We want to sell a small running humanoid to university teams and labs that enter road races for robots. It's child-sized: two legs, two arms, and a place for sensors where a head would be. We expect to build 30 a year. It's a premium machine, so performance comes before price. It must stand no taller than 1.3 m, be no wider than 400 mm with its arms hanging so that two can run side by side, and weigh under 35 kg so that two people can lift it.

It runs on dry roads in ordinary running shoes, 210 mm long outside, which the teams buy themselves. Each leg has to take a running footfall of 900 N, again and again, and the knees must fold at least 110 degrees. The hands needn't grip anything, but teams will hang up to 1 kg on each. Up top it carries our navigation computer (126 x 62 x 56 mm, 620 g, finned, needs free air) and our satellite receiver (70 x 44 x 24 mm, 70 g, needs a clear view of the sky).

It's a 48 V machine that draws 250 W on average at a walk, and it should walk for two hours on one battery. Teams must be able to change the battery at the roadside without taking the robot apart. Anyone beside it must be able to kill the drives with a slap of the palm. One failed part mustn't defeat that, and the computers have to stay on so we don't lose the log. How you build it and who makes what is up to you.

The designer's answer:

## What one footfall asks of the joints

I budget 30 kg, which weighs 294 N, so the 900 N footfall is three times the weight. It reaches the body through one leg.

- **Hip roll** holds the body up beside the stance leg. The roll axis lies 101 mm from the centre line: 900 N x 0.101 m = 91 N m, and 294 x 0.101 = 30 N m standing on one leg.
- **Knee**, bent 60 degrees, with a 221 mm thigh and 280 mm shank, stands 123 mm off the line from hip to ankle: 900 x 0.123 = 111 N m, or 36 N m standing.
- **Shoulder**, arm level with 1 kg on the hand: 9.81 x 0.385 = 3.8 N m, plus about 2 N m for the arm itself (estimate).

The robot has 21 driven axes: six per leg, four per arm and one at the waist.

## Where the drives can lie

| Choice | Taken | Alternative, and why it loses |
|---|---|---|
| Hip pitch axes | slope 25 degrees down and outward | Level, even with the drives moved in until their backs touch, the roll axis lies 112 mm out: 900 x 0.112 = 101 N m, over the roll drive's 93 |
| Shoulder pitch drives | inside the trunk's flanks | Outside, their 52 mm length would take the width from 341 to about 440 mm, over 400 |
| Knee drive | on the knee axis | In the thigh, 89 mm lie between the yaw drive's back and the knee axis; the drive needs 75 of them, and 14 don't hold the joint's own bearing |
| Ankle | two drives in the calf, pushing rods to the heel | One drive on each axis gives pitch 18.5 N m; two together give 32.5, and their mass stays off the foot |
| Gearing | planetary, 30:1 and 36:1 | At 100:1 the rotor's inertia felt at the joint is 11 times that at 30:1, and a footfall would land on the teeth |

## One actuator layout in four sizes

From front to back, each has a crossed roller bearing, two planetary stages, a frameless motor, two encoders and its own driver board. Output torque is motor torque x ratio x 0.92.

| Size, case | Used at | Peak, N m | Rated, N m | Bearing |
|---|---|---|---|---|
| Small, 50 mm | arms, ankles | 0.56 x 36 x 0.92 = 18.5 | 6.6 | 25 x 41 x 8 |
| Hip, 66 | waist, hip pitch, yaw | 1.95 x 30 x 0.92 = 53.8 | 19.0 | 30 x 55 x 10 |
| Hip roll, 66 | hip roll | 3.38 x 30 x 0.92 = 93.3 | 32.8 | 30 x 55 x 10 |
| Knee, 76 | knee | 4.7 x 30 x 0.92 = 129.7 | 46.4 | 40 x 65 x 10 |

Hip roll gets a stack of 26 mm where the hip size has 15. It keeps the hip's diameter, and so its bearing, end shield, board and cover. The output bearing stands 1.5 mm out of each housing and centres it in its link, so the link's screws clamp the bearing directly.

There are no brakes. Without power the robot goes limp and must be held. So the driver boards must short their motors when the supply fails, which should let the joints sink slowly; the circuit has to be worked out, and how fast the robot sinks is to be tested. To hold it by, a 16 mm bar runs under the front of the deck, between the plates on the rack's sides. 33 kg hung on its middle bend it with 324 N x 142 mm / 4 / 402 mm3 = 29 MPa.

## The ankle

Each calf drive turns a 42 mm crank, and its rod meets the heel 36 mm behind the ankle and 18 mm to the side. Pushing together, the rods pitch the foot; against each other they roll it. With the foot square and the cranks 12 degrees up, pitch gets 2 x 18.55 x 36 / 41.1 = 32.5 N m and roll half of that.

The joint is a steel cross with two 8 mm pins in dry-running flanged bushes. Footfall and rod pull add to about 1.8 kN on two bushes: 900 / (8 x 7.5) = 15 MPa each, which is little for a PTFE lining that carries about 140 moving slowly. With the larger calf drives asked for below it is 0.9 + 2 x 53.8 / 44 = 3.3 kN, or 28 MPa each, which the lining still carries.

## Made thirty times a year

Tools and moulds don't pay at 30 to 360 of a piece, so metal is cut from stock and covers are printed.

| Pieces | Material | Process, and what it asks |
|---|---|---|
| Actuator housings, output flanges | aluminium 7075-T6 | turned; round, stepped from both ends |
| End shields, rear covers | aluminium 6061-T6 | turned, then milled |
| Rotor shafts | stainless 303 | turned; non-magnetic beside the encoder magnet |
| Hip, knee and arm brackets, yokes, shanks, feet, cranks, pelvis frame | 7075-T6 | milled; corners rounded for the cutter |
| Thigh and arm sleeves, waist cup and hub, hip rings | 7075-T6 | turned |
| Trunk plates and flanks, rack frames; neck post, handle | 6061-T6 | milled; turned |
| Tray, rack cheeks and plate | 5052-H32 | laser-cut, flat |
| Ankle cross; pins; tie rods | 42CrMo4; 100Cr6; 303 | milled; hardened and ground; turned |
| Covers, shoe fillers | PA12 | laser-sintered; walls mostly 2.2 to 2.5 mm |

Motors, gear sets, bearings, rod ends, computers, battery, fans, buttons and shoes are bought. The output encoder's magnet stem has to be ordered to a drawing.

## Sensors, battery and stop

Two posts on each side carry a deck above the trunk. The receiver sits on top as the highest point, and the navigation computer hangs behind the posts in free air.

The pack holds 48 V x 10.5 Ah = 504 Wh. It slides on rails behind a back door with two screws.

The stop button's head is 30 mm across and stands outside the back even when latched. Its two contacts open two solid-state switches in series, so one failed switch still leaves the drives dead. But both contacts share one head, which can jam. So a second button stands on the left side of the rack, 12 mm outside the head band even when latched, and opens the same two switches through its own contacts. An upper arm raised forward past this button clears its head by only 134 - 32 - 101 = 1 mm, so the controller must hold raised arms outward, or the robot stops itself and goes limp. The computers' converters don't pass through these switches.

## Cables over moving joints

Each leg's supply and bus leave the trunk at the back and part in a potted junction behind the waist. Free loops of 280 mm at the waist, 265 over hip pitch, 215 over roll and yaw and 165 at the knee cover the joints' ranges, but bend down to three cable diameters, where moving cable usually wants seven or more. They need a cable made for that, or longer loops, and a flexing test. Clips hold the cable on both sides of the knee. Arm cables wrap loosely round the shoulder's neck, and side slots at shoulder and yoke let the finished harness be laid in there; only the elbow's plug has to be threaded through.

## Building and servicing it

1. Build each actuator as a closed unit on the bench.
2. Join waist cup, hub and trunk frame; add shoulder drives and electronics tray.
3. Hang the pelvis frame on the waist output, slide in the hip pitch drives, and add the hip brackets with the roll drives.
4. Build the legs from the thigh down, with the shoes laced over their fillers, then bolt them to the hips; build the arms likewise.
5. Zero the joints.

Most actuators come out with their mounting screws, their output screws and one plug, once the covers are off. The waist, hip yaw and arm twist drives sit in tubes, which have to be opened first. The pitch drives' output screws lie behind the roll drives, which come off before them.

## Check against the brief

- **Height 1.3 m:** met, 1.16 m to the receiver's top. **Width 400 mm:** met. It's 341 with the upper arms hanging and the elbows bent, though the modelled stride spreads the elbows to over 500; arms hanging straight must lean 5 degrees out for the hands to clear the hips: 2 x (134 + 385 x sin 5° + 27) = 389.
- **Mass 35 kg:** to be weighed. I estimate about 30 kg as modelled and 33 with the larger drives and pack asked for here, which leaves only 2 for thicker links and hard stops.
- **900 N footfall:** hip roll (91 of 93 N m, so almost no reserve: if its gears pass on under 90%, it needs a longer motor) and knee (111 of 130 at 60 degrees) hold it on paper, to be tested; from a bend of about 70 degrees on, the knee yields. **Missed at the knee in mid-stance:** the stride bends it to 73 there, where the footfall asks 900 x 0.146 = 131 N m. It must stay straighter, which lifts the pelvis, so the whole stride has to be worked out again. Link stress is estimated at up to 270 MPa against 500 yield. That holds a single blow, but not endless ones: 0 to 270 and back counts as 135 / (1 - 135 / 570) = 177 MPa alternating, and 7075 lasts at about 160. The links must be thickened there, which the 33 kg leave out, and life under repeated footfalls is to be tested. **Missed at the ankle on the forefoot:** 32.5 N m, with the foot square, holds 900 N only up to 36 mm ahead of the joint, and a foot with its toes raised holds less. Beyond that the drives are pushed back. The calves need drives of the hip size, on cranks of 45 mm so that the rods clear them. With the toes raised 34 degrees, as at push-off, the levers are 31 mm at the heel and 44 at the crank: 2 x 53.8 x 31 / 44 = 76 N m reaches 84 mm ahead, about to the ball of the foot, so the stride must put the full 900 N no further forward; shank, rods and knee fold have to be worked out again. **Missed at hip pitch** if 900 N push straight up under the ankle as the foot lands: it's then about 140 mm ahead of the hip, 900 x 0.14 = 126 N m against 54. The new stride must keep the force within 54 / 900 = 60 mm of that axis. **Missed at hip yaw** if the foot lands on the centre line: it has no reserve (estimate 54 of 54 N m) and yields there. It must get the hip roll drive: 93 N m covers even 900 x 0.101 = 91, but the thigh must make room for 13 mm more length.
- **Knee 110 degrees:** met as modelled, 123; to be checked again with the larger calf drives. Past 121, with the foot pointed and rolled, a rod end would touch the thigh; the controller must prevent it.
- **1 kg per hand:** met, about 6 N m with the arm level against 18.5 peak. Holding it there for long, so near the 6.6 rated, is to be tested.
- **Two hours at 250 W:** to be tested with a new pack, and missed once it ages. On paper 504 / 250 = 2.0 h, with nothing left for an ageing pack. It needs a fourth string of cells beside its three, 504 x 4 / 3 = 672 Wh, and a bay that is deeper to the back, since flanks and shoulder drives close it at the sides and above; the stop button must still stand out from it.
- **Battery change, navigation units:** met. **Shoes:** to be tested, since the fillers follow the inside of one shoe.
- **Stop:** met for one failed contact, switch or button head. If one head jams, the other button still opens both switches.
- **30 a year:** met without tooling. **Cost:** not costed.

Other weak spots: the waist and some hip and arm axes have no hard stops and must get them, or a limp joint can tear its cable; the driver boards have only 4.5 mm of height for their capacitors on 48 V, so the rear covers must be deepened if none fit; and some covers are located by their screws alone.

The straighter stride, the larger calf and hip yaw drives, the larger pack with its bay and the circuit that shorts the motors aren't in the model that follows; with them I estimate 33 kg. The thicker links and the hard stops aren't in it either, and add to that. Standing on one leg then asks 33 x 9.81 x 0.101 = 32.7 N m of hip roll, all of its 32.8 rated, and thicker links take it over, so how warm its motor gets is to be tested. All of them, the larger pack too, must be in before I release it.

design.py (build123d, millimetres) builds the pieces and their assembly, and ends with product, the parts list, where each made piece names the folder of its shop programs. Part 1 of 5:

FILE: design.py
"""Running humanoid with 21 driven axes, a sensor rack for a head, ball hands and running shoes.

Each link has its own frame: x to the robot's left, y backward, z up, with straight legs and hanging arms.
Limb pieces are drawn for the left side.
"""
import functools
import math
from contextlib import contextmanager
from dataclasses import dataclass

from build123d import *


# ---------------------------------------------------------------- skeleton
PELVIS_HEIGHT, LEAN, SWAY = 551.6, 12, 1
WAIST_Z = 61
HIP_CANT, HIP_APEX = 25, 15  # the pitch axes slope down and outward from a point on the centre line
HIP_SEAT, HIP_OUT, HIP_DROP = 71, 125, 29  # along the pitch axis to its actuator's front and to the roll axis, and down to that axis
SHANK, CROSS_DROP = 280, 12
SHOULDER_SEAT, SHOULDER_X, SHOULDER_Z = 66, 134, 343
FOREARM, HAND_D = 215, 54
SIDES = {"left": 1, "right": -1}
WAIST_POSE = 8
POSE = {"hip pitch": (-60, -8), "hip roll": (-17, -2), "hip yaw": (-24, 2), "knee": (53, 68), "ankle pitch": (-14.5, 17), "ankle roll": (0.8, 0),
        "shoulder pitch": (35, -33), "shoulder roll": (29, 31), "arm twist": (-15, -37), "elbow": (54, 107)}  # left, right
LIMITS = {"waist": (-58, 58), "hip pitch": (-118, 118), "hip roll": (-21, 88), "hip yaw": (-58, 58), "knee": (0, 123), "ankle pitch": (-50, 20), "ankle roll": (-25, 25),
          "shoulder pitch": (-190, 70), "shoulder roll": (-10, 180), "arm twist": (-130, 130), "elbow": (0, 140)}

# ---------------------------------------------------------------- screws
PITCH = {1.6: 0.35, 2: 0.4, 2.5: 0.45, 3: 0.5, 4: 0.7, 5: 0.8, 6: 1, 8: 1.25}
CLEARANCE = {2: 2.2, 2.5: 2.9, 3: 3.4, 4: 4.5, 5: 5.5, 6: 6.6}
HEAD = {2: 3.8, 2.5: 4.5, 3: 5.5, 4: 7, 5: 8.5}  # ISO 4762
KEY = {2: 1.5, 2.5: 2, 3: 2.5, 4: 3, 5: 4, 6: 4}
PILOT = 2.3  # for thread-forming screws of 2.9 in nylon
# Cap screws are of class 12.9, the other machine screws of 10.9. They, the eye bolts and the hands' studs are set with medium thread locker.
LEAD_IN = 0.3

# ---------------------------------------------------------------- actuators
PROUD = 1.5  # the output bearing stands out of the housing and centres it in its link
CLAMP_GAP = 0.15  # housing to link, and flange to carrier: more than the rings' width tolerance of 0.1, so that the screws always clamp the rings
KEY_PIN, STATOR_PIN = (3, 6), (2.5, 4)  # radial dowels key the ring gear and clock the stator
DEDENDUM = 1.25  # in modules
DOWEL_FIT, DOWEL_LENGTH = 0.02, 8  # a dowel's holes are reamed so much under and over; the length of those between two faces
DOWEL_SLOT = (0.5, 2.5)  # the pilot centres a driven link and the output's dowel only clocks it, in a radial slot: room each way, depth
MOUNT_SLOT = 0.25  # the second dowel of a housing or a flank stands in a slot, with so much room each way
RUNNING_GAP = 1  # between two links at a joint
BULKHEAD, SHIELD, PAD, BOARD, BOARD_ROOM, COVER_FLOOR = 3.5, 2, 0.5, 1.6, 4.5, 1
PAD_FREE, PAD_RECESS = 1.5, 0.65  # the gap pad lies in a recess of the end shield; squeezed to 1.15, it presses the board against the cover's ledge
QUILL_D, QUILL_THREAD, SEAL_CORD = 2, (1.6, 4), 1.5
ENCODER_RING, SENSOR_ROOM = 18, 23  # the ring has 14 poles like the rotor, and so no field on the axis, where the output's chip lies; its own chip lies under its rim
SOCKET, SOCKET_MOUTH, SOCKET_PITCH = (9, 14, 5.5), 5.5, 14.6  # right-angle XT30(2+2) for supply and bus: radial, across, high; its mouth's depth; two side by side
SOCKET_PINS = ((4.4, 1.6), (-0.6, 1.6), (-3.6, 0.6), (-5.6, 0.6))  # 48 V, ground and the CAN pair: across, diameter
PIN_ROW, PIN_TAIL, PIN_ROOM = -2, 1.2, 3.2  # the pins' place under the socket, their length beyond the board, and half the width of their slot in pad and end shield
PLUG_HOODS = {"Small": (3, 8.5, 14, 5.5), "Hip": (11, 11, 16, 11), "Knee": (5, 11, 30, 11)}  # neck, and the hood in which the cables are spliced: long, across, high
PLUG_HOLE, FINGER_HOLE = 16, 24  # in a link, for a plug's neck; in a cover, for its hood
LEAD_D, LEAD_SLEEVE, WIRE_PLAY = 1.3, 2.6, 0.25
LEAD_ANGLES, THERMISTOR_ANGLES, COVER_ANGLES = (160, 180, 200), (96, 108), (45, 135, 225, 315)


@dataclass(unsafe_hash=True)
class Actuator:
    """One size of actuator. Its axis is z, the link that holds it begins at z = 0, and the output looks along +z."""
    name: str
    od: float
    bearing: tuple  # crossed rollers: bore, outside, width, rollers' circle
    gears: tuple  # length, the ring's pitch circle, ratios of the two stages, width of the first, key pins
    motor: tuple  # stator outside, stack, end turns, stator bore, rotor bore
    torque: tuple  # the motor's rated and peak torque, N m, and its rpm at 48 V
    rotor_bearing: tuple  # bore, outside, width
    mount: tuple  # the link's flange: thickness, outside, screw, count, dowel, the dowels' angles
    output: tuple  # screw, screw circle, dowel
    board_d: float
    sockets: int = 1  # two share the knee's current
    planets: int = 3  # of the output stage
    teeth: int = 80  # of the ring gear
    short: "Actuator" = None  # a long size has the output bearing, seal, end shield, pad, board, cover and plug of this one

    def __post_init__(self):
        self.base = self.short or self
        self.bore, self.race, self.width, self.rollers = self.bearing
        self.stator, self.stack, self.turns, self.gap_d, self.hub = self.motor
        self.journal, self.seat, self.seat_width = self.rotor_bearing
        self.plate, self.ring, self.mount_screw, self.mount_count, self.mount_dowel, self.dowel_angles = self.mount
        self.screw, self.circle, self.dowel = self.output
        self.recess = self.circle + HEAD[self.screw] + 1  # round the output screws' heads
        self.ratio = self.gears[2] * self.gears[3]
        self.flange_d, self.gear_d, self.shield_d = math.floor(self.rollers - 0.5), self.race - 3, self.stator + 1
        self.mount_circle, self.cover_circle = (self.od + self.race) / 2, self.stator + 4.3
        self.sun_shank, self.lip = self.journal / 2 + 1, self.seat * 0.9
        self.lead_r, self.socket_r = self.board_d / 2 - 3.5, self.board_d / 2 - 2 * self.sockets
        self.socket_ys = [(k - (self.sockets - 1) / 2) * SOCKET_PITCH for k in range(self.sockets)]
        self.z_link = self.plate + RUNNING_GAP  # the near face of the driven link
        self.z_face = self.z_link + 1  # the output flange ends in that link's pilot
        self.z_hub = PROUD - 3  # flange and planet carrier meet inside the bearing
        self.z_race = PROUD - self.width
        self.z_gear = self.z_race - self.gears[0]
        self.z_stack = self.z_gear - BULKHEAD - 0.5 - self.turns
        self.z_rear_bearing = self.z_stack - self.stack + 4
        self.z_shield = self.z_stack - self.stack - self.turns - 0.5
        self.z_end = self.z_shield - SHIELD / 2  # the shield centres the cover on the housing
        self.z_board = self.z_shield - SHIELD - PAD
        self.z_magnets = self.z_board + 2
        self.z_back = self.z_board - BOARD - BOARD_ROOM - COVER_FLOOR


SMALL = Actuator("Small", 50, (25, 41, 8, 32.7), (12, 35, 6, 6, 3, 2), (42, 14, 2.5, 28, 21), (0.2, 0.56, 6600), (8, 12, 3.5), (5, 54, 2.5, 6, 2.5, (0,)), (3, 18, 2), 40, teeth=70)
HIP = Actuator("Hip", 66, (30, 55, 10, 42.1), (14, 48, 6, 5, 3.5, 2), (58, 15, 3, 42, 33), (0.69, 1.95, 3600), (10, 15, 4), (6, 70, 3, 6, 3, (0,)), (4, 22, 3), 56)
# Hip roll holds the body up beside the stance leg: it is the hip size with a longer motor, a wider output stage and the knee's screws and pins.
ROLL = Actuator("Hip roll", HIP.od, HIP.bearing, (16, *HIP.gears[1:5], 4), (HIP.stator, 26, *HIP.motor[2:]), (1.19, 3.38, 3400), HIP.rotor_bearing, (HIP.plate, HIP.ring, 3, 8, 3, (0, 180)), (5, 22.5, 3), HIP.board_d,
                planets=4, short=HIP)
KNEE = Actuator("Knee", 76, (40, 65, 10, 52), (19, 57, 6, 5, 4.5, 4), (68, 26, 3.5, 45, 36), (1.68, 4.7, 3400), (10, 15, 4), (6, 80, 3, 8, 3, (0, 180)), (5, 30, 4), 66, 2)
EFFICIENCY = 0.92
WEB = {SMALL: 2.5, HIP: 4, ROLL: 4, KNEE: 4}  # of a link, under the heads of the output screws
YOKE_SCREW_RISE = 5  # the screws of a yoke's covers, over their lower edge


@dataclass(unsafe_hash=True)
class Limb:
    """Leg or arm from the roll axis down to knee or elbow: pitch bracket, yoke, sleeve and fold bracket; under the covers"""
    size: Actuator  # pitch and twist
    roll_size: Actuator  # of the same diameter
    fold_size: Actuator  # knee or elbow
    pitch_x: float  # the front of the pitch actuator
    drop: float  # the pitch axis over the roll axis
    bracket: tuple  # the pitch bracket's plate: outer face, thickness, radius
    roll_y: float  # the front of the roll actuator
    yoke: tuple  # the upright's thickness and half width, the base's thickness, the front edge of the base
    seam: float  # the gap in which the limb twists
    sleeve: tuple  # outside, lower end, length of the plug in it, its screws
    plug_angles: tuple
    fold: tuple  # the front of the knee or elbow actuator
    socket_way: tuple  # where its socket looks
    neck: float  # half the width of the fold bracket's plate
    cover_screws: tuple  # their heights on the sleeve
    shroud: tuple  # over the roll actuator: the angle at which it is screwed to the bracket, length; its panel's angle, half width and inset

    def __post_init__(self):
        self.pitch = Plane((self.pitch_x, 0, self.drop), (0, 1, 0), (1, 0, 0))
        self.roll = Plane((0, self.roll_y, 0), (0, 0, 1 if self.drop else -1), (0, -1, 0))
        self.roll_seat = Plane(self.roll.origin, (0, 0, 1) if self.drop else (-1, 0, 0), (0, -1, 0))  # its socket looks where the yoke never comes
        self.twist = Plane((0, 0, self.seam - RUNNING_GAP / 2 - self.size.plate), (0, 1, 0), (0, 0, 1))
        self.hinge = Plane(self.fold, self.socket_way, (1, 0, 0))
        self.sleeve_r = self.sleeve[0] / 2
        self.yoke_bottom = self.seam + RUNNING_GAP / 2
        self.yoke_screw_z = self.yoke_bottom + YOKE_SCREW_RISE
        self.cover_screw_r, self.tab_r = self.size.od / 2 + 6.3, self.size.ring / 2 + 5
        self.base_z = self.sleeve[1] - self.size.plate  # under the fold bracket's collar
        self.shroud_seat = Plane(self.roll.origin, Vector(1, 0, 0).rotate(Axis.Y, -self.shroud[0]), (0, -1, 0))
        self.plug_screw_z = self.sleeve[1] + self.sleeve[2] / 2


THIGH, KNEE_BACK, UPPER_ARM, ELBOW_FORWARD = 221, 8, 170, 3
LEG = Limb(HIP, ROLL, KNEE, HIP_SEAT - HIP_OUT, HIP_DROP, (-38, 9, 25), -16, (9, 23, 10, -27), -67.5, (74, -154, 16, 4), (0, 60, 120, 180, 240, 300), (22, KNEE_BACK, -THIGH), (0, 1, 1), 18, (-108, -132), (125, 36, 65, 12, 10))
ARM = Limb(SMALL, SMALL, SMALL, SHOULDER_SEAT - SHOULDER_X, 0, (-33, 8, 20), -18, (6.5, 18, 8, -22), -62.5, (57, -135, 10, 3), (45, 135, 225, 315), (20.5, -ELBOW_FORWARD, -UPPER_ARM), (0, 0, 1), 11, (-80, -104), (152, 42, 90, 21, 12))
HIP_CRADLE, HIP_RIB = -26, (44.5, 4, 8)  # the hip bracket wraps the roll actuator down to this z; its top rib: underside, reach in x and in y
KNEE_BARREL, KNEE_POCKET = -8, (-7, 9, -171, 6.5)  # the knee bracket grips its actuator as far in as this x; its lightening pocket: y, z, radius
KNEE_ROOT = 3.5  # the round of the knee bracket's collar runs so far on down, through the fillets at its plate's root
COVE = 2  # at the roots of cradle and rib
WAIST_SEAT = Plane((0, 0, WAIST_Z), (0, 1, 0), (0, 0, -1))
HIP_AXIS = Vector(math.cos(math.radians(HIP_CANT)), 0, -math.sin(math.radians(HIP_CANT)))
PELVIS_SEAT = Plane(Vector(0, 0, HIP_APEX) + HIP_AXIS * HIP_SEAT, (0, 1, 0), HIP_AXIS)
CHEST_SEAT = Plane((SHOULDER_SEAT, 0, SHOULDER_Z), (0, 1, 0), (1, 0, 0))
KNEE_SEAT, ELBOW_SEAT = Plane((LEG.fold[0], 0, 0), (0, 1, 0), (1, 0, 0)), Plane((ARM.fold[0], 0, 0), (0, 0, 1), (1, 0, 0))  # as shank and forearm see them

# ---------------------------------------------------------------- skins: rows of z, x from and to, y from and to, fullness
TRUNK_ROWS = [(149, -56, 56, -40, 44, 3.5), (153, -71, 71, -54, 58, 4), (164, -83, 83, -66, 71, 4.5), (186, -88, 88, -76, 77, 4.6), (250, -95, 95, -82, 84, 4.6), (320, -98, 98, -83, 85, 4.6),
              (358, -98, 98, -79, 82, 4.4), (384, -93, 93, -68, 73, 4.2), (400, -83, 83, -50, 57, 4), (407, -70, 70, -33, 42, 3.8), (409, -56, 56, -20, 28, 3.5)]
COLLAR_ROWS = [(398, -52, 52, -50, 38, 2.8), (409, -39, 39, -35, 32, 2.4), (415, -28, 28, -27, 27, 2.1), (424, -24, 24, -24, 24, 2), (436, -23, 23, -23, 23, 2)]
PELVIS_ROWS = [(-61, -7, 7, -7, 7, 2), (-57, -22, 22, -22, 22, 2), (-45, -42, 42, -41, 41, 2), (-25, -57, 57, -56, 56, 2), (0, -66, 66, -62, 62, 2), (22, -67, 67, -60, 60, 2.1), (44, -56, 56, -51, 51, 2.1), (63, -38.5, 38.5, -38.5, 38.5, 2)]
PELVIS_MOUTH = [(0, -40), (49, -40), (48, -14, 30), (42.3, 3, 1.5), (0, 3)]  # radius, and height over the hip pitch actuator's front; wide enough for a milled frame
PELVIS_SEAM = (46.5, -12)  # the line round each mouth
HIP_ROWS = [(-67, -39.5, 39.5, -39.5, 39.5, 2), (-50, -39.5, 39.5, -39.5, 39.5, 2.4), (-28, -39, 39, -40, 40, 3.4), (0, -38, 38, -40, 40, 4), (15, -35, 35, -40, 40, 3.8), (26, -28, 28, -38, 38, 3.4),
            (34, -17, 17, -34, 34, 3), (37.5, -6, 6, -29, 29, 3)]
THIGH_ROWS = [(-246, -22, 24, -14, 30, 4), (-222, -29, 31, -30, 42, 4.5), (-196, -33, 37, -37, 40, 3.6), (-165, -39, 39.5, -41, 39.5, 2.2), (-150, -39.5, 39.5, -42, 39.5, 2.05), (-105, -39.5, 39.5, -42, 39.5, 2.2),
              (-68, -39.5, 39.5, -39.5, 39.5, 2)]
SHIN_ROWS = [(-256, -17, 19, -25, 14, 5), (-215, -17, 21, -34, 14, 5), (-186, -19, 26, -40, 18, 5), (-160, -25, 36, -43, 30, 4.5), (-125, -26, 40, -47, 36, 4.2), (-85, -26, 42, -50, 38, 3.8), (-52, -28, 44, -53, 38, 3.5),
             (-25, -27, 44, -56, 38, 3.2), (-4, -23, 41, -55, 36, 3), (10, -14, 33, -51, 32, 3)]
SHOULDER_ROWS = [(-62, -32, 32, -32, 32, 2.1), (-48, -31.5, 31.5, -33, 35, 2.6), (-28, -30, 30, -35, 39, 3.6), (0, -28, 28, -36, 40, 4.2), (12, -25.5, 25.5, -36, 40, 4.2), (20, -19.5, 19.5, -35, 39, 4.2),
                 (25, -12, 12, -33, 38, 4), (27.5, -5, 5, -31, 36, 4)]
UPPER_ARM_ROWS = [(-186, -22, 20, -18, 12, 4), (-170, -29, 27, -28, 22, 4.5), (-150, -30, 31, -29, 28, 3), (-132, -32, 32, -31.5, 31.5, 2.2), (-100, -32, 32, -32, 32, 2.1), (-63, -32, 32, -32, 32, 2.1)]
FOREARM_ROWS = [(-184, -18.5, 18.5, -18.5, 18.5, 2), (-150, -21.5, 21.5, -20, 21, 2.1), (-105, -26, 26, -21, 24, 2.4), (-68, -30.5, 31.5, -23, 26, 3), (-40, -34.5, 36, -25, 27, 4), (0, -36, 36.5, -26, 27, 5),
                (11, -36, 36.5, -24, 24.5, 5), (19, -35.5, 36, -18, 18.5, 5), (24, -34.5, 35, -11, 11, 5), (26, -33, 33.5, -5, 5, 5)]
SHOE_ROWS = [(-59, -13, 13, -40, 28, 3.5), (-53, -25, 25, -48, 36, 3.8), (-38, -35, 35, -52, 39, 4), (0, -35, 35, -54, 36, 3.6), (34, -37, 37, -56, 35, 3), (68, -39, 39, -50, 24, 2.7), (100, -38, 38, -40, 16, 2.6),
             (124, -30, 30, -28, 12, 2.6), (135, -20, 20, -19, 9, 2.6), (139, -11, 11, -13, 5, 2.6)]  # heel to toe: forward, across, up
SOLE_ROWS = [(-66, -12, 12, -38, -12, 3.5), (-60, -26, 26, -44, -8, 4), (-40, -39, 39, -48, -5, 5), (0, -39, 39, -48, -5, 6), (55, -42, 42, -45, -5, 6), (92, -43, 43, -37, -3, 6), (122, -35, 35, -24, 2, 5),
             (138, -23, 23, -14, 4, 4), (143, -12, 12, -10, 4, 3.5)]
WALL = 2.2
SEAM = 0.15  # half the gap between two covers
GROOVE, SHIN_SEAM_Z, ELBOW_DISH = (0.8, 0.5), -58, 36  # panel lines: width and depth; across the shin; round the elbow's holes
SHIN_SEAM, SHIN_SLOT, SHIN_LUG = ((-35, 0), (-27, -186)), ((-16, -236, 2.2), (-20, -206, 2.2)), (15, -47, 0)  # the line down each flank and the slot over the ankle, in y and z; the lug in the open top
DISH_HOLES, BARREL_HOLES, SMALL_HOLE = (20, -20), (-17, 0, 10), 2.5  # along the forearm beside the elbow's dish, and across the back of its barrel
CHIN_RECESS, CHIN_WINDOW = (45, 168, 4, 0.8), (-31, -25, 1.2)  # half length, z, radius, depth; the small window in it: x from and to, radius
CHEST_EDGE = [(-120, 180), (-50, 180, 20), (-42, 215, 60), (-42, 384, 30), (0, 390), (0, 440), (-120, 440)]  # the chest cover from the side
COLLAR_PLAN, COLLAR_ROOT = (-54, 54, -61, 42, 32), 1  # the flare ends so deep in the trunk's wall
WELT = [(90, -17), (-80, -17, 70), (-160, 3), (-160, -80), (90, -80)]  # the sole from the side, under the upper
HEEL_BEVEL = Plane(Pos(0, 22, -49) * Rot(9, 0, 0))  # it lands on this
SHOE_MOUTH = [(80, 31), (42, 29, 40), (5, 22, 40), (-28, 25, 10), (-46, 44), (80, 60)]
HIP_CAP_D, KNEE_CAP_D, KNEE_CAP_X = 62, 74, 42.5
THIGH_INNER_X, ELBOW_INNER_X, CHEEK_SWEEP = -29.5, -31.3, 34.5
# Where an opening runs out of a cover at a flat angle, the wall ends on a land.
KNEE_CAP_GAP = (201, 288)  # the knee cap's rim is open for the shank between these angles
THIGH_HEM = ((21, -193, 20), -185)  # the thigh's rear cover over the knee bracket: the corner of its edge in x and z, and the height of its outer end
ROD_WINDOW = (66, (-152, -163), 10)  # in the same cover, for the upper tie rod's end when the knee is fully bent: angle, heights, radius
ELBOW_LIP = (-20, (-21, -12.5, 20), (19, -12.5, 20), -14.5)  # the forearm's lip behind the elbow: its height at the inner cheek, two corners in x and z, its height at the outer cheek
SHIN_MOUTH, NAPE_Y = (-13.2, 32.2, -50.2, 0, 20), 23  # the shin cover's open top: x, y, radius; where the back housing ends between collar and rack frames
INNER_CHEEK, TONGUE_MOUTH_Z = [(0, -20, 16.5), (1.5, -37, 16.5)], -45.5  # the forearm's inner cheek beside the crook, as circles in y and z; the end of the crook's floor at the bracket
NECK_CABLE_X, SHELF_SLOT, COIL_EXIT_Z = 85, (10, 28), -48  # the arm's cable: into the shoulder's neck, into the yoke's covers and out again
CABLE_GATE = 4.4  # each of these ways is open to an edge by a slot so wide: the finished harness is laid in from the side, and no plug has to pass
FRONT_SCREWS, REAR_SCREWS, YOKE_SCREWS = (195,), (55, 125), (50, 130, 192, 348)  # angles round a limb

# ---------------------------------------------------------------- waist and pelvis
CUP_D, CUP_FOOT_D, CUP_STEP, CUP_TOP, CUP_CIRCLE = 77, 70, 76, 112, 71.6
CUP_GROOVE, CUP_VENTS = (91.5, 93), ((198, 222, 318, 342), 104)
NECK_D, NECK_BORE, NECK_CIRCLE, NECK_SPIGOT, EYE_Z = 58, 32, 48, 38, 138
TAB = (27, 13, 2, -36, 84)  # the waist's zero mark: width, height, thickness, y, z
PELVIS_TUBE, PELVIS_PAD, PELVIS_BLOCK, RING_D, RING_CIRCLE, RING_GRIP = 80, 56, 24, 79, 73, 3
PELVIS_SCREWS, PELVIS_TIES = (22, -14), ((0, -46), (-35, 47), (35, 47))
JUNCTION, JUNCTION_AT, JUNCTION_SCREWS, JUNCTION_INLET = (44, 26, 16), (0, 50, 60), (8, -8), 12  # the leg cables' potted splices behind the waist

# ---------------------------------------------------------------- shank and ankle
CALF_Y, CRANK, CRANK_RAISE = 2, 42, 12
CALF = {"upper": Plane((23.5, CALF_Y, -88), (0, 1, 0), (1, 0, 0)), "lower": Plane((-14.5, CALF_Y, -142), (0, 1, 0), (-1, 0, 0))}
HEEL_Y, HEEL_POST, BALL_WIDTH, ROD_END, ROD_THREAD, ROD_D = 36, 10, 16, 30, 10, 8
HEEL = {"upper": Vector(HEEL_POST + BALL_WIDTH / 2, HEEL_Y, CROSS_DROP), "lower": Vector(-HEEL_POST - BALL_WIDTH / 2, HEEL_Y, CROSS_DROP)}
CRANK_T, CRANK_BOSS = 6.5, 2.5
CRANK_BALL = (CRANK, 0, SMALL.z_link - CRANK_BOSS - BALL_WIDTH / 2)
CROSS, FORK, LUG = (8, 11), (9.05, 16), (12.05, 20)  # half widths; the pins end flush with fork and lugs
BUSH = (8, 10, 7.5, 15, 1)  # flanged plain bush ISO 3547: bore, outside, length, flange, its thickness; the flanges take the thrust
BUSH_SEAT, BUSH_BORE = BUSH[1], BUSH[0] + 0.02  # the seat is reamed H7; the bush is sold oversize, and has this bore once it is pressed in
PIN_D, PIN_SEAT, PIN_CHAMFER = BUSH[0] - 0.02, BUSH[0] - 0.05, (0.4, 1.5)  # the pins are ground f7 and pressed into the cross; their lead-in of 15 degrees spares the lining
SPINE_X, SPINE_Y, SHIN_X, SHIN_BACK = (-19.5, 28.5), (-36, -24), (-12, 14), -8
SHIN_RIB = [(-36, -60), (-36, -65, 12), (-42, -77, 20), (-42, -128, 60), (-37, -167, 30), (-28, -181, 7), (-28, -184)]  # its front edge, down the spine
SHIN_SCREWS, BOX_SCREWS, KNEE_PLATE_R, KNEE_CAP_SCREWS = ((SPINE_Y[0], -52), (-28, -188)), (-202, -228), 31, (-28, -12)
FOOT_Z, FILLER_SCREW_Y, HEEL_SCREWS = (-17, -11), -65, (17, 24)
TONGUE_X, TONGUE_SCREWS, FOREARM_SCREWS = (4, 10), ((0, -80), (0, -142)), ((5, -62), (0, -157))

# ---------------------------------------------------------------- trunk
FRAME_X, FRAME_Y, BASE_Z, TOP_Z = (SHOULDER_SEAT, 74), (-42, 52), (164, 174), (384, 392)
FRAME_SCREWS = [(s * 70, y) for s in (1, -1) for y in (-34, 44)]
FRAME_DOWELS = [(s * 70, y) for s in (1, -1) for y in (-12, 20)]
FRAME_SLOT = 5  # each flank's front dowel locates it; the rear one only aligns it, in a slot so deep
TRAY_Y, TRAY_Z, TRAY_SCREWS = -46, (180, 378), (190, 280, 366)
CHEST_SCREWS = [(s * 58, z) for s in (1, -1) for z in (208, 305)]
BAND_SCREWS, BACK_SCREWS, DOOR_SCREW_Z = ((-22, 190), (-22, 300)), ((30, 190), (30, 300)), 275
BATTERY, RAIL_Z, DOOR = ((-63, 63), (-8, 66), (BASE_Z[1], 310)), 244, (-78, 78, 171, 314, 8)
DOOR_NOTCH = (66, 183, 3)  # the door's lower corners are open for the leg cables: x, z, radius
COMPUTERS = {"GPU module": (100, 86, 27, 305), "Motion computer": (100, 66, 26, 224)}  # width, height, depth, z
PORTS = {"GPU module": {"supply": (1, 284), "link": (-1, 284)}, "Motion computer": {"supply": (1, 238), "speaker": (1, 221), "link": (-1, 240), "bridge": (-1, 224)}}  # in their flanks: side, z
BOARDS = {"Power board": (104, 100, 267), "Bridge board": (84, 30, 200)}  # width, height, z; both lie open in the battery's bay
PLUGS = {"Power board": {"battery": (0, 24), "left leg": (-43, -31), "right leg": (43, -31), "left ankle": (-44, -17), "right ankle": (44, -17), "waist": (0, -45), "left arm": (-44, 12), "right arm": (44, 12),
                         "left resistor": (-28, -44), "right resistor": (28, -44), "GPU module": (-37, 43), "computer": (-24, 43), "rack": (37, 43),
                         "left fan": (-47, 36), "right fan": (47, 36), "stop": (23, 45), "side stop": (31, 46), "main switch": (23, 38), "buses": (14, -45)},
         "Bridge board": {"computer": (24, 10), "inertial unit": (-26, -10), "receiver": (-26, 10), "buses": (4, 10), "rack": (24, -10)}}
RESISTOR, RESISTOR_HOLES, RESISTOR_Y = (50, 29, 15.5), (39.7, 21.4), 5  # a 50 W aluminium-housed brake resistor on each flank
SPACER, BOARD_INSET, IMU_AT, EAR = 5, 4.5, (44, -22), 4.6
SPEAKER_Z = 364  # on the tray's front, over the GPU module, so that the battery's plug has its way free
XT90, XT90_PINS, XT90_SPAN = (20.8, 10.3), (10.9, 3.6, 3.8), (1.6, 24.6)  # the battery's socket XT90PW-M: width and height; its pins' pitch, diameter and holes; from the pins to its back and mouth
XT90_NOSE, XT90_GRIP = 10.5, 25  # the XT90 plug: in the socket, and outside it with the sheath over its solder cups
FAN_X, FAN_Y, FAN_Z, FAN_PITCH, FAN_LEADS = 45, 68, 344, 32, 32
STOP_AT, STOP_WELL, SWITCH_AT = (0, 78, 340), 44, (0, 70, 375)  # the stop button stands in a shallow dish: even latched, its whole head is outside the back, for palm and fingers
PANEL, PANEL_HOLE = 2, 16.2  # the back's wall under its two 16 mm buttons, and the hole for these and the one in the rack cheek
RACK_GROMMET = (14, 1.5, 10, 18, 2)  # hole, panel, bore, the flanges' diameter and thickness
CLIPS, CLIP_LEGS, CLIP_AT = {10: (13, 4), 5: (9, 3)}, 2.4, (34, 208)  # P-clips by cable: reach to the screw, screw; one on each flank relieves a leg cable's plugs

# ---------------------------------------------------------------- sensor rack
POST_X, POST_Y, POST = (57, 71), (-20, 21), 14
CHEEK, CHEEK_SCREWS = (-25, 4, 412, 474, 3), (433, 454)  # the plate on each rack frame's outside: y, z, thickness
HANDLE_D, HANDLE_AT, SIDE_STOP_AT = 16, (-72, 436), (-40, 446)  # the bar between these two plates, and the second stop button on the left one: y, z
DECK, DECK_Z, BAND = (-83, 83, -83, 30, 16), (485, 513), 2
NECK_POST, NECK_POST_CIRCLE = (36, 24), 30
DECK_PLATE, DECK_RECESS = ((-36, 12), (-54, -35), 1), ((16, 54), (-64, -35), 1.5)  # ahead of the receiver: x, y, height or depth
RECEIVER, RECEIVER_Y, RECEIVER_FOOT = (62, 42, 24), -8, (4, 1.5)
FIN_BOX, BOX_HOLES, BACK_PLATE_Z = ((-101, 25), (31, 93), (414, 470)), ((-42, 448), (-42, 462), (-28, 455)), (436, 468)
BOX_GLANDS = (-80, 452, 465)  # x, and the heights of its data and supply cables


# ================================================================ ways of drawing
UP = (Align.CENTER, Align.CENTER, Align.MIN)
SIDE, FRONT = Plane.YZ, Plane.XZ  # sketches of (y, z) and (x, z)
LENGTHWISE = Plane((0, 0, 0), (1, 0, 0), (0, -1, 0))


def outline(corners):
    """A closed sketch through corners (u, v) or (u, v, radius)."""
    edges, ends = [], []
    for before, here, after in zip(corners[-1:] + corners[:-1], corners, corners[1:] + corners[:1]):
        p = Vector(here[:2])
        if len(here) < 3:
            ends.append((p, p))
            continue
        a, b = ((Vector(q[:2]) - p).normalized() for q in (before, after))
        half = math.acos(a.dot(b)) / 2
        ends.append((p + a * (here[2] / math.tan(half)), p + b * (here[2] / math.tan(half))))
        edges.append(Edge.make_three_point_arc(ends[-1][0], p + (a + b).normalized() * (here[2] / math.sin(half) - here[2]), ends[-1][1]))
    edges += [Edge.make_line(a[1], b[0]) for a, b in zip(ends, ends[1:] + ends[:1]) if (a[1] - b[0]).length > 1e-6]
    face = Face(Wire(edges))
    return face if face.normal_at().Z > 0 else -face


def hull(circles):
    """The sketch that a belt encloses, laid anticlockwise round circles (u, v, radius)."""
    edges, normals = [], []
    for a, b in zip(circles, circles[1:] + circles[:1]):
        normals.append(math.atan2(b[1] - a[1], b[0] - a[0]) - math.acos((a[2] - b[2]) / math.dist(a[:2], b[:2])))
    on = lambda c, angle: (c[0] + c[2] * math.cos(angle), c[1] + c[2] * math.sin(angle))
    for k, (a, b) in enumerate(zip(circles, circles[1:] + circles[:1])):
        edges.append(Edge.make_line(on(a, normals[k]), on(b, normals[k])))
        if a[2]:
            middle = normals[k - 1] + (normals[k] - normals[k - 1]) % math.tau / 2
            edges.append(Edge.make_three_point_arc(on(a, normals[k - 1]), on(a, middle), on(a, normals[k])))
    face = Face(Wire(edges))
    return face if face.normal_at().Z > 0 else -face


def oblong(u0, u1, v0, v1, radius=0):
    return outline([(u, v, radius) if radius else (u, v) for u, v in ((u0, v0), (u1, v0), (u1, v1), (u0, v1))])


def slab(sketch, plane, start, end, mode=Mode.ADD):
    """Extrudes a sketch from start to end along a plane's normal; on FRONT these are values of y."""
    start, end = (-end, -start) if plane is FRONT else (start, end)
    extrude(plane.offset(start) * sketch, end - start, dir=plane.z_dir, mode=mode)


def block(xs, ys, zs, mode=Mode.ADD, radius=0):
    slab(oblong(*sorted(xs), *ys, radius), Plane.XY, *zs, mode)


def spun(profile):
    """The solid that a profile of (radius, z) gives about z."""
    return Solid.revolve(Plane.XZ * outline(profile), 360, Axis.Z)


def turned(profile, *places, mode=Mode.ADD):
    """Revolves a profile about z, or about each of the places."""
    solid = spun(profile)
    add([place * solid for place in places or [Location()]], mode=mode)


def tube(outside, inside, z0, z1):
    return [(inside / 2, z0), (outside / 2, z0), (outside / 2, z1), (inside / 2, z1)]


def disc(d, z0, z1, *places, mode=Mode.ADD):
    turned(tube(d, 0, z0, z1), *places, mode=mode)


def bore(d, z0, z1, *places):
    disc(d, z0, z1, *places, mode=Mode.SUBTRACT)


def chamfered(profile):
    """A profile whose corners (radius, z, size) are chamfered."""
    points = []
    for before, here, after in zip(profile[-1:] + profile[:-1], profile, profile[1:] + profile[:1]):
        if len(here) < 3:
            points.append(here)
        else:
            points += [tuple(h + (q - h) * here[2] / math.dist(here[:2], other[:2]) for h, q in zip(here[:2], other)) for other in (before, after)]
    return points


def tapped(d, depth, *places):
    """Blind tapped holes from z = 0 down, drilled two pitches deeper than the thread."""
    core, end = (d - PITCH[d]) / 2, -depth - 2 * PITCH[d]
    turned([(0, 0.5), (0, end), (core, end), (core, -depth), (d / 2, -depth), (d / 2, 0.5)], *places, mode=Mode.SUBTRACT)


def dowel_seat(d, *places):
    """Blind holes from z = 0 down, reamed tight, in which half of a dowel stands on the step to the drilled hole."""
    r, core, depth = (d - DOWEL_FIT) / 2, d / 2 - 0.1, DOWEL_LENGTH / 2
    turned([(0, 0.5), (0, -depth - 1), (core, -depth - 1), (core, -depth), (r, -depth), (r, 0.5)], *places, mode=Mode.SUBTRACT)


def counterbored(d, grip, room, *places):
    """Clearance holes for screws whose heads bear on z = 0."""
    turned([(0, room), (0, -grip), (CLEARANCE[d] / 2, -grip), (CLEARANCE[d] / 2, 0), (HEAD[d] / 2 + 0.25, 0), (HEAD[d] / 2 + 0.25, room)], *places, mode=Mode.SUBTRACT)


def countersunk(d, grip, *places):
    """Holes for ISO 10642 screws whose heads end at z = 0."""
    r, rim = CLEARANCE[d] / 2, 1.12 * d
    turned([(0, 4), (0, -grip), (r, -grip), (r, r - rim), (rim + 0.4, 0.4), (rim + 0.4, 4)], *places, mode=Mode.SUBTRACT)


def facing(point, way, across=None):
    """A place at a point, with its z along a way."""
    return Plane(origin=point, x_dir=across, z_dir=way).location


def circle_of(d, angles, z=0, seat=Plane.XY):
    """Places on a circle; a number in place of the angles spaces so many evenly, astride x."""
    angles = [(k + 0.5) * 360 / angles for k in range(angles)] if isinstance(angles, int) else angles
    return [seat.location * Rot(0, 0, angle) * Pos(d / 2, 0, z) for angle in angles]


def radial(r, angles, *heights):
    """Places on a cylinder about z that look outward."""
    return [Rot(0, 0, angle) * Pos(r, 0, z) * Rot(0, 90, 0) for z in heights for angle in angles]


def sided(place, s):
    """A plane or place of the left side, taken to the side s."""
    plane = place if isinstance(place, Plane) else Plane(place)
    return Plane(*(Vector(s * v.X, v.Y, v.Z) for v in (plane.origin, plane.x_dir, plane.z_dir)))


def mirrored(left):
    with BuildPart() as right:
        add(left)
        mirror(about=Plane.YZ, mode=Mode.REPLACE)
    return right.part


def even(rows, count):
    """Rows at even steps, on curves that pass through the given ones and never overshoot them."""
    steps = [math.hypot(b[0] - a[0], math.dist(a[1:5], b[1:5]) / 2) for a, b in zip(rows, rows[1:])]
    rates = [[(v - u) / h for u, v in zip(a, b)] for a, b, h in zip(rows, rows[1:], steps)]
    slopes = [rates[0], *([2 * p * q / (p + q) if p * q > 0 else 0 for p, q in zip(a, b)] for a, b in zip(rates, rates[1:])), rates[-1]]
    out = []
    for i in range(count):
        s, k = i * sum(steps) / (count - 1), 0
        while k < len(steps) - 1 and s > steps[k]:
            s, k = s - steps[k], k + 1
        t, h = s / steps[k], steps[k]
        out.append([(1 + 2 * t) * (1 - t) ** 2 * a + t * (1 - t) ** 2 * h * p + t * t * (3 - 2 * t) * b + t * t * (t - 1) * h * q for a, b, p, q in zip(rows[k], rows[k + 1], slopes[k], slopes[k + 1])])
    return out


def cross_section(z, x0, x1, y0, y1, fullness):
    """A closed curve between an ellipse (fullness 2) and an oblong."""
    points = []
    for k in range(32):
        c, s = math.cos((k + 5) * math.tau / 32), math.sin((k + 5) * math.tau / 32)
        r = (abs(c) ** fullness + abs(s) ** fullness) ** (-1 / fullness)
        points.append(Vector((x0 + x1 + (x1 - x0) * r * c) / 2, (y0 + y1 + (y1 - y0) * r * s) / 2, z))
    return Wire([Edge.make_spline(points, periodic=True, parameters=list(range(33)))])


def skin(rows, wall=0, ends=(0, 0), count=18):
    """A smooth solid through rows. With a wall it is the room inside, whose two ends are drawn in by "ends"."""
    z0, z1 = rows[0][0], rows[-1][0]
    height = lambda z: z0 + ends[0] + (z - z0) * (z1 - z0 - sum(ends)) / (z1 - z0)
    return Solid.make_loft([cross_section(height(z), x0 + wall, x1 - wall, y0 + wall, y1 - wall, n) for z, x0, x1, y0, y1, n in even(rows, count)])


# ================================================================ actuators
def mount_places(a, seat=Plane.XY, z=0):
    return circle_of(a.mount_circle, a.mount_count, z, seat)


def output_places(a, seat=Plane.XY, z=0):
    return circle_of(a.circle, 6, z, seat)


def key_places(a):
    """The tips of the key pins, under the ring gear's teeth and between its two stages."""
    return radial(a.gears[1] / 2 + DEDENDUM * a.gears[1] / a.teeth, range(0, 360, 360 // a.gears[5]), a.z_gear + a.gears[4] + 1.25)


def dowel_places(a, seat=Plane.XY, z=0):
    return circle_of(a.mount_circle, a.dowel_angles, z, seat)


def stator_pin_place(a):
    return radial(a.stator / 2 - 0.9, (180,), a.z_stack - 2.5)[0]


def keeper_places(a, seat=Plane.XY):
    """Two screws keep flange, bearing and carrier together while no link is on."""
    return circle_of(a.circle, (120, 240), a.z_hub + 4, seat)


def lead_places(a, angles=LEAD_ANGLES + THERMISTOR_ANGLES):
    return circle_of(2 * a.lead_r, angles)


def socket_place(a, y=0):
    return Pos(a.socket_r, y, a.z_board - BOARD) * Rot(180, 0, 0)


def pin_slot(a):
    """Keeps metal and pad 1.5 away from the sockets' solder joints."""
    return hull([(a.socket_r + PIN_ROW, s * (a.socket_ys[-1] + 4.6), PIN_ROOM) for s in (-1, 1)])


def mount_face(a, seat):
    """Where a link holds an actuator: the recess that centres and clamps the bearing, the seal's bore, the screws and the dowels."""
    bore_r, race_r, floor = a.flange_d / 2 + 0.3, a.race / 2, PROUD
    turned([(0, 0), (race_r + LEAD_IN, 0), (race_r, LEAD_IN), (race_r, floor), (bore_r + LEAD_IN, floor), (bore_r, floor + LEAD_IN), (bore_r, a.plate), (0, a.plate)], seat.location, mode=Mode.SUBTRACT)
    counterbored(a.mount_screw, a.plate - a.mount_screw, a.mount_screw, *mount_places(a, seat, a.plate - a.mount_screw))
    first, *others = dowel_places(a, seat)
    bore(a.mount_dowel + DOWEL_FIT, 0, a.plate, first)
    for place in others:
        slab(hull([(k * MOUNT_SLOT, 0, (a.mount_dowel + DOWEL_FIT) / 2) for k in (-1, 1)]), Plane(place), 0, a.plate, Mode.SUBTRACT)


def output_face(a, seat, web, room=0):
    """Where an actuator drives a link: the pilot, six screws with a recess for their heads, and the dowel's slot."""
    r, (play, depth) = a.flange_d / 2, DOWEL_SLOT
    turned([(0, a.z_link), (r + LEAD_IN, a.z_link), (r, a.z_link + LEAD_IN), (r, a.z_face), (0, a.z_face)], seat.location, mode=Mode.SUBTRACT)
    bore(CLEARANCE[a.screw], 0, web, *output_places(a, seat, a.z_face))
    slab(hull([(a.circle / 2 + k * play, 0, (a.dowel + DOWEL_FIT) / 2) for k in (-1, 1)]), seat, a.z_face, a.z_face + depth, Mode.SUBTRACT)
    if room:
        bore(a.recess, a.z_face + web, a.z_face + web + room, seat.location)


def housing(a):
    stator_r, seat_r, wall_z = a.stator / 2 + 0.025, a.seat / 2 - 0.005, a.z_gear - BULKHEAD  # the stator is bonded in, the front bearing pressed
    race_r, gear_r = a.race / 2 - 0.01, a.gear_d / 2 + 0.02  # the output bearing is pressed in; the ring gear slides, is turned to its pins, and bonded
    with BuildPart() as part:
        turned(chamfered([(race_r, -CLAMP_GAP, LEAD_IN), (a.od / 2, -CLAMP_GAP, LEAD_IN), (a.od / 2, a.z_end, LEAD_IN), (a.shield_d / 2, a.z_end, LEAD_IN), (a.shield_d / 2, a.z_shield), (stator_r, a.z_shield),
                          (stator_r, a.z_stack), (a.stator / 2 - 1, a.z_stack), (a.stator / 2 - 1, wall_z), (seat_r, wall_z, LEAD_IN), (seat_r, a.z_gear - 1), (a.lip / 2, a.z_gear - 1),
                          (a.lip / 2, a.z_gear), (gear_r, a.z_gear), (gear_r, a.z_race, LEAD_IN), (race_r, a.z_race)]))
        bore(KEY_PIN[0] - DOWEL_FIT, 0, 10, *key_places(a))
        bore(STATOR_PIN[0] - DOWEL_FIT, 0, 10, stator_pin_place(a))
        tapped(a.mount_screw, 6.5, *mount_places(a, z=-CLAMP_GAP))
        dowel_seat(a.mount_dowel, *dowel_places(a, z=-CLAMP_GAP))
        tapped(2, 5.5, *[place * Rot(180, 0, 0) for place in circle_of(a.cover_circle, COVER_ANGLES, a.z_end)])
    return part.part


def rotor_shaft(a):
    """Of non-magnetic steel, because the output's magnet lies in its end."""
    r, shoulder, hub = a.journal / 2 + 0.003, a.journal / 2 + 0.8, a.hub / 2 - 0.02  # the journals are k5
    front, rear = a.z_gear - 1 - a.seat_width, a.z_rear_bearing
    with BuildPart() as part:
        turned(chamfered([(a.sun_shank / 2, a.z_gear - 0.5), (r, a.z_gear - 0.5, LEAD_IN), (r, front), (shoulder, front), (shoulder, a.z_stack + 0.7), (a.hub / 2 + 1, a.z_stack + 0.7), (a.hub / 2 + 1, a.z_stack - 0.5),
                          (hub, a.z_stack - 0.5), (hub, rear + 0.5, 0.5), (shoulder, rear + 0.5), (shoulder, rear), (r, rear), (r, a.z_magnets, LEAD_IN), (a.sun_shank / 2, a.z_magnets)]))
    return part.part

def seal_z(a):
    return (PROUD + a.plate) / 2 + 0.25


def output_flange(a):
    r, spigot, end, z = a.flange_d / 2 - 0.01, a.bore / 2 + 0.008, a.z_hub + CLAMP_GAP, seal_z(a)
    with BuildPart() as part:
        turned(chamfered([(4, end), (spigot, end, LEAD_IN), (spigot, PROUD), (r, PROUD), (r, z - 1), (a.flange_d / 2 - 1, z - 1), (a.flange_d / 2 - 1, z + 1), (r, z + 1), (r, a.z_face, LEAD_IN), (4, a.z_face)]))
        bore(CLEARANCE[a.screw], a.z_hub, a.z_face, *output_places(a))
        bore(a.dowel + DOWEL_FIT, a.z_hub, a.z_face, Pos(a.circle / 2, 0))
        counterbored(2, 4, 10, *keeper_places(a))
    return part.part


def end_shield(a):
    boss, inner, floor, back = min(a.hub / 2 - 0.75, 11), a.z_stack - a.stack - 0.5, a.z_rear_bearing - a.seat_width - 0.5, a.z_shield - SHIELD
    seat_r, pad_r = a.seat / 2 + 0.006, a.board_d / 2 + 0.2  # the rear bearing slides under its wave washer
    with BuildPart() as part:
        turned(chamfered([(seat_r, a.z_rear_bearing, LEAD_IN), (boss, a.z_rear_bearing, LEAD_IN), (boss, inner), (14, inner), (14, a.z_shield), (a.shield_d / 2 - 0.015, a.z_shield),
                          (a.shield_d / 2 - 0.015, back, LEAD_IN), (pad_r, back), (pad_r, back + PAD_RECESS), (SENSOR_ROOM / 2, back + PAD_RECESS), (SENSOR_ROOM / 2, floor - 1.5),
                          (a.lip / 2, floor - 1.5), (a.lip / 2, floor), (seat_r, floor)]))
        bore(LEAD_SLEEVE + 0.2, back, inner, *lead_places(a))  # the leads' sleeves clock it
        slab(pin_slot(a), Plane.XY, back, inner, Mode.SUBTRACT)
    return part.part


def rear_cover(a):
    top, ledge, window = a.z_board - BOARD, a.z_end - 3.5, a.socket_ys[-1] + SOCKET[1] / 2 + 0.5
    with BuildPart() as part:
        turned(chamfered([(a.shield_d / 2, a.z_end, LEAD_IN), (a.od / 2, a.z_end, LEAD_IN), (a.od / 2, a.z_back, 5), (0, a.z_back), (0, a.z_back + COVER_FLOOR), (a.board_d / 2 - 0.7, a.z_back + COVER_FLOOR),
                          (a.board_d / 2 - 0.7, top), (a.board_d / 2 + 0.2, top), (a.board_d / 2 + 0.2, a.z_shield - SHIELD), (a.shield_d / 2, a.z_shield - SHIELD)]))
        for angle in COVER_ANGLES:  # a scallop for each screw's head
            slab(Rot(0, 0, angle) * hull([(a.cover_circle / 2, 0, 2.2), (a.od, 0, 2.2)]), Plane.XY, a.z_back, ledge, Mode.SUBTRACT)
        bore(CLEARANCE[2], ledge, a.z_end, *circle_of(a.cover_circle, COVER_ANGLES))
        block((a.socket_r - SOCKET[0] / 2 - 0.5, a.od), (-window, window), (a.z_back, a.z_end), Mode.SUBTRACT, 1.8)
    return part.part


def driver_board(a):
    with BuildPart() as part:
        disc(a.board_d, 0, BOARD)
        bore(LEAD_D + WIRE_PLAY, -BOARD, 0, *[Rot(180, 0, 0) * place for place in lead_places(a)])  # its parts look backward
        for v, d in SOCKET_PINS:
            bore(d + WIRE_PLAY, 0, BOARD, *[Pos(a.socket_r + PIN_ROW, y + v) for y in a.socket_ys])
    return part.part


def thermal_pad(a):
    """At its free thickness: what stands in the end shield is its squeeze."""
    with BuildPart() as part:
        turned(tube(a.board_d - 1, SENSOR_ROOM, 0, PAD_FREE))
        bore(LEAD_SLEEVE + 0.2, 0, PAD_FREE, *lead_places(a))
        slab(pin_slot(a), Plane.XY, 0, PAD_FREE, Mode.SUBTRACT)
    return part.part


def stator(a):
    with BuildPart() as part:
        turned(tube(a.stator, a.gap_d, a.z_stack - a.stack, a.z_stack))
        with Locations((0, 0, a.z_stack - a.stack)), PolarLocations(a.gap_d / 2, 12):
            Box(2.4, 1.2, a.stack, align=UP, mode=Mode.SUBTRACT)  # slot mouths
        block((-a.stator, 1 - a.stator / 2), (-STATOR_PIN[0] / 2 - 0.03, STATOR_PIN[0] / 2 + 0.03), (a.z_stack - 4, a.z_stack), Mode.SUBTRACT)  # keyway
    return part.part


def windings(a):
    rear = a.z_stack - a.stack
    with BuildPart() as part:
        turned(tube(a.stator - 3.2, a.gap_d + 2, a.z_stack, a.z_stack + a.turns))
        turned(tube(a.stator - 3.2, a.gap_d + 2, rear - a.turns, rear))
        disc(LEAD_SLEEVE, a.z_board + 0.1, rear - a.turns, *lead_places(a))
        disc(LEAD_D, a.z_board - BOARD - 0.5, rear - a.turns, *lead_places(a))  # stiff pins for the three phases and the thermistor, soldered into the board
    return part.part


def magnet_rotor(a):
    with BuildPart() as part:
        turned(tube(a.gap_d - 1, a.hub, a.z_stack - a.stack, a.z_stack - 0.5))
        with Locations((0, 0, a.z_stack - a.stack)), PolarLocations(a.gap_d / 2 - 0.5, 14):
            Box(3, 0.5, a.stack, align=UP, mode=Mode.SUBTRACT)  # between the magnets
    return part.part


def ring(outside, inside, z0, z1):
    with BuildPart() as part:
        turned(tube(outside, inside, z0, z1))
    return part.part


def ring_gear(a):
    with BuildPart() as part:
        turned(chamfered([(a.gears[1] / 2, a.z_gear), (a.gear_d / 2, a.z_gear, 0.5), (a.gear_d / 2, a.z_race - 0.2), (a.gears[1] / 2, a.z_race - 0.2)]))  # the gears are drawn at their pitch circles
        bore(KEY_PIN[0], 0, 5, *key_places(a))
    return part.part


def sun_gear(a):
    """Its shank is pressed into the rotor's thick hub, and is relieved under the front bearing."""
    r, shank, neck, top = a.gears[1] / (a.gears[2] - 1) / 2, a.sun_shank / 2 + 0.01, a.sun_shank / 2 - 0.05, a.z_gear + a.gears[4] + 0.2
    with BuildPart() as part:
        turned(chamfered([(1.2, a.z_stack - 8), (shank, a.z_stack - 8, LEAD_IN), (shank, a.z_stack), (neck, a.z_stack), (neck, a.z_gear - 0.5), (r, a.z_gear - 0.5), (r, top), (1.2, top)]))
    return part.part


def planet_set(a):
    """Both stages' planets and carriers, and the second sun, as one solid that turns with the output"""
    pitch, first = a.gears[1], a.z_gear + 0.5 + a.gears[4]
    suns = [pitch / (ratio - 1) for ratio in a.gears[2:4]]
    meshes = round(a.teeth * (1 + suns[1] / pitch))  # the places round the output stage at which a planet meshes with both sun and ring
    spacing = [round(k * meshes / a.planets) * 360 / meshes for k in range(a.planets)]
    with BuildPart() as part:
        turned([(0, a.z_hub), (a.bore / 2, a.z_hub), (a.bore / 2, a.z_race), (a.flange_d / 2, a.z_race), (a.flange_d / 2, a.z_race - 2.5), (0, a.z_race - 2.5)])
        disc(a.flange_d, first, first + 1.5)
        disc(suns[1], first, a.z_race - 2.8)
        for sun, z0, z1, angles in ((suns[0], a.z_gear + 0.5, first, (60, 180, 300)), (suns[1], first + 1.5, a.z_race - 2.5, spacing)):
            disc((pitch - sun) / 2 - 0.4, z0, z1, *circle_of((pitch + sun) / 2, angles))
        bore(a.screw, a.z_race - 2, a.z_hub, *output_places(a))
        bore(a.dowel - 0.02, a.z_face - 12, a.z_hub, Pos(a.circle / 2, 0))
        bore(2, -9.5, 0, *keeper_places(a))
        bore(QUILL_THREAD[0], a.z_gear, a.z_race - 1.5 + QUILL_THREAD[1])  # the quill is screwed into the output carrier and passes freely through the first
        bore(QUILL_D + 0.4, a.z_gear, a.z_race - 2.5)
    return part.part


def outer_race(a):
    r, middle = a.rollers / 2 + 0.25, PROUD - a.width / 2
    with BuildPart() as part:
        turned([(r, a.z_race), (a.race / 2 - 0.3, a.z_race), (a.race / 2, a.z_race + 0.3), (a.race / 2, PROUD), (r, PROUD), (r, middle + 2.2), (r + 2.2, middle), (r, middle - 2.2)])
    return part.part


def inner_race(a):
    r, middle = a.rollers / 2 - 0.25, PROUD - a.width / 2
    with BuildPart() as part:  # the row of crossed rollers is drawn as a ridge
        turned([(a.bore / 2, a.z_race), (r, a.z_race), (r, middle - 2.6), (r + 2.6, middle), (r, middle + 2.6), (r, PROUD), (a.bore / 2 + 0.4, PROUD), (a.bore / 2, PROUD - 0.4)])
    return part.part


def ball_outer(a):
    r, w = (a.journal + a.seat) / 4 + 0.1, a.seat_width
    with BuildPart() as part:
        turned(chamfered([(r, 0), (a.seat / 2, 0, 0.2), (a.seat / 2, w, 0.2), (r, w), (r, w / 2 + 0.4), (r + 0.4, w / 2), (r, w / 2 - 0.4)]))
    return part.part


def ball_inner(a):
    """The balls are drawn as a ridge on the inner ring"""
    r, w = (a.journal + a.seat) / 4 - 0.1, a.seat_width
    with BuildPart() as part:
        turned(chamfered([(a.journal / 2, 0, 0.2), (r, 0), (r, w / 2 - 0.55), (r + 0.55, w / 2), (r, w / 2 + 0.55), (r, w), (a.journal / 2, w, 0.2)]))
    return part.part


def wave_washer(a):
    return ring(a.seat - 0.3, a.lip - 0.4, -0.5, 0)  # free it is 1.2 high; drawn flat, as it sits


def encoder_ring(a):
    return ring(ENCODER_RING, a.journal + 0.05, 0, 1.5)


def encoder_quill(a):
    with BuildPart() as part:
        disc(QUILL_D, a.z_magnets, a.z_race - 2.5)
        disc(QUILL_THREAD[0], a.z_race - 2.5, a.z_race - 2.5 + QUILL_THREAD[1])
        disc(4, a.z_magnets, a.z_magnets + 2)
        block((-2, 2), (-0.25, 0.25), (a.z_magnets, a.z_magnets + 0.4), Mode.SUBTRACT)  # for a screwdriver
    return part.part


def output_seal(a):
    with BuildPart() as part:
        Torus(a.flange_d / 2 - 1 + SEAL_CORD / 2, SEAL_CORD / 2)
    return part.part


def socket_mouth(grow=0):
    """Two bevelled corners are its key."""
    u, low, high = SOCKET[1] / 2 - 0.8 + grow, 0.8 - grow, SOCKET[2] - 0.8 + grow
    return outline(chamfered([(-u, low, 1), (u, low), (u, high), (-u, high, 1)]))


def make_bus_socket():
    front = SOCKET[0] / 2
    with BuildPart() as part:  # the contacts in its mouth are left out
        block((-front, front), (-SOCKET[1] / 2, SOCKET[1] / 2), (0, SOCKET[2]), radius=0.6)
        slab(socket_mouth(), SIDE, front - SOCKET_MOUTH, front, Mode.SUBTRACT)
        for v, d in SOCKET_PINS:
            disc(d, -BOARD - PIN_TAIL, 0, Pos(PIN_ROW, v))
    return part.part


def bus_plug(a):
    """The chain's cables are spliced in its hood, so that its contacts carry one motor's current only."""
    (neck, length, width, height), front = PLUG_HOODS[a.name], SOCKET[0] / 2
    with BuildPart() as part:
        block((front + neck, front + neck + length), (-width / 2, width / 2), (SOCKET[2] - height, SOCKET[2]), radius=2)
        for y in a.socket_ys:
            slab(oblong(y - 6.8, y + 6.8, 0.2, SOCKET[2] - 0.2, 1), SIDE, front, front + neck + 2)
            slab(Pos(y, 0) * socket_mouth(0.01), SIDE, front - SOCKET_MOUTH + 0.3, front)
    return part.part


# ================================================================ standard parts
def screw(kind, d, length):
    r = d / 2
    heads = {"cap": lambda: [(r, 0), (HEAD[d] / 2, 0), (HEAD[d] / 2, d), (0, d)], "flat": lambda: [(r, r - 1.12 * d), (1.12 * d, 0), (0, 0)],
             "button": lambda: [(r, 0), (0.875 * d, 0), (0.875 * d, 0.1 * d), (0.7 * d, 0.33 * d), (0.42 * d, 0.55 * d), (0, 0.55 * d)], "tapping": lambda: [(r, 0), (2.75, 0), (2.75, 1.4), (1.8, 2.4), (0, 2.4)]}
    tip = [(0, -length), (0.3, -length), (r, 2.3 - length)] if kind == "tapping" else [(0, -length), (r, -length)]
    top = heads[kind]()[-1][1]
    with BuildPart() as part:
        turned(tip + heads[kind]())
        with BuildSketch(Plane.XY.offset(top)):
            RegularPolygon((KEY[d] if kind in ("cap", "button") else 0.65 * d) / 2, 6, major_radius=False)
        extrude(amount=-0.45 * d, mode=Mode.SUBTRACT)
    return part.part


def dowel(d, length):
    with BuildPart() as part:
        turned(chamfered([(0, 0), (d / 2, 0, d / 10), (d / 2, length, d / 10), (0, length)]))
    return part.part


def nut(d, flats, height):
    with BuildPart() as part:
        with BuildSketch():
            RegularPolygon(flats / 2, 6, major_radius=False)
            Circle(d / 2, mode=Mode.SUBTRACT)
        extrude(amount=height)
    return part.part


# ================================================================ waist and pelvis
CUP_SCREWS = circle_of(CUP_CIRCLE, (0, 60, 120, 180, 240, 300), CUP_TOP)
TAB_SCREWS = [facing((s * 9, TAB[3], TAB[4]), (0, -1, 0)) for s in (1, -1)]
EYES = radial(NECK_D / 2, (0, 180), EYE_Z)
WAIST_OUTLET = radial(NECK_D / 2, (90,), EYE_Z)[0]  # for the waist's cable
PELVIS_PLUGS = [sided(PELVIS_SEAT, s).location * Pos(0, 0, HIP.z_back + SOCKET[2] / 2) * Rot(0, 90, 0) for s in (1, -1)]
RING_ANGLES = (0, 60, 120, 180, 240, 300)


def make_waist_cup():
    inside, foot = HIP.od / 2 + 0.1, WAIST_Z - HIP.plate
    with BuildPart() as part:
        turned(chamfered([(0, foot), (CUP_FOOT_D / 2, foot, 0.5), (CUP_FOOT_D / 2, CUP_STEP), (CUP_D / 2, CUP_STEP, 1.5), (CUP_D / 2, CUP_TOP, 0.5), (inside, CUP_TOP, 0.5), (inside, WAIST_Z), (0, WAIST_Z)]))
        mount_face(HIP, WAIST_SEAT)
        tapped(3, 6, *CUP_SCREWS)
        block((-20, 20), (-50, TAB[3]), (CUP_STEP, TAB[4] + TAB[1] / 2 + 0.5), Mode.SUBTRACT)  # the flat for the zero tab
        bore(3, -8, 0, *TAB_SCREWS)
        turned(tube(CUP_D + 2, CUP_D - 1.2, *CUP_GROOVE), mode=Mode.SUBTRACT)
        bore(6.5, -8, 0, *radial(CUP_D / 2, *CUP_VENTS))
    return part.part


def make_zero_tab():
    with BuildPart() as part:
        block((-TAB[0] / 2, TAB[0] / 2), (-TAB[1] / 2, TAB[1] / 2), (0, TAB[2]), radius=2)
        bore(CLEARANCE[3], 0, TAB[2], Pos(9, 0), Pos(-9, 0))
    return part.part
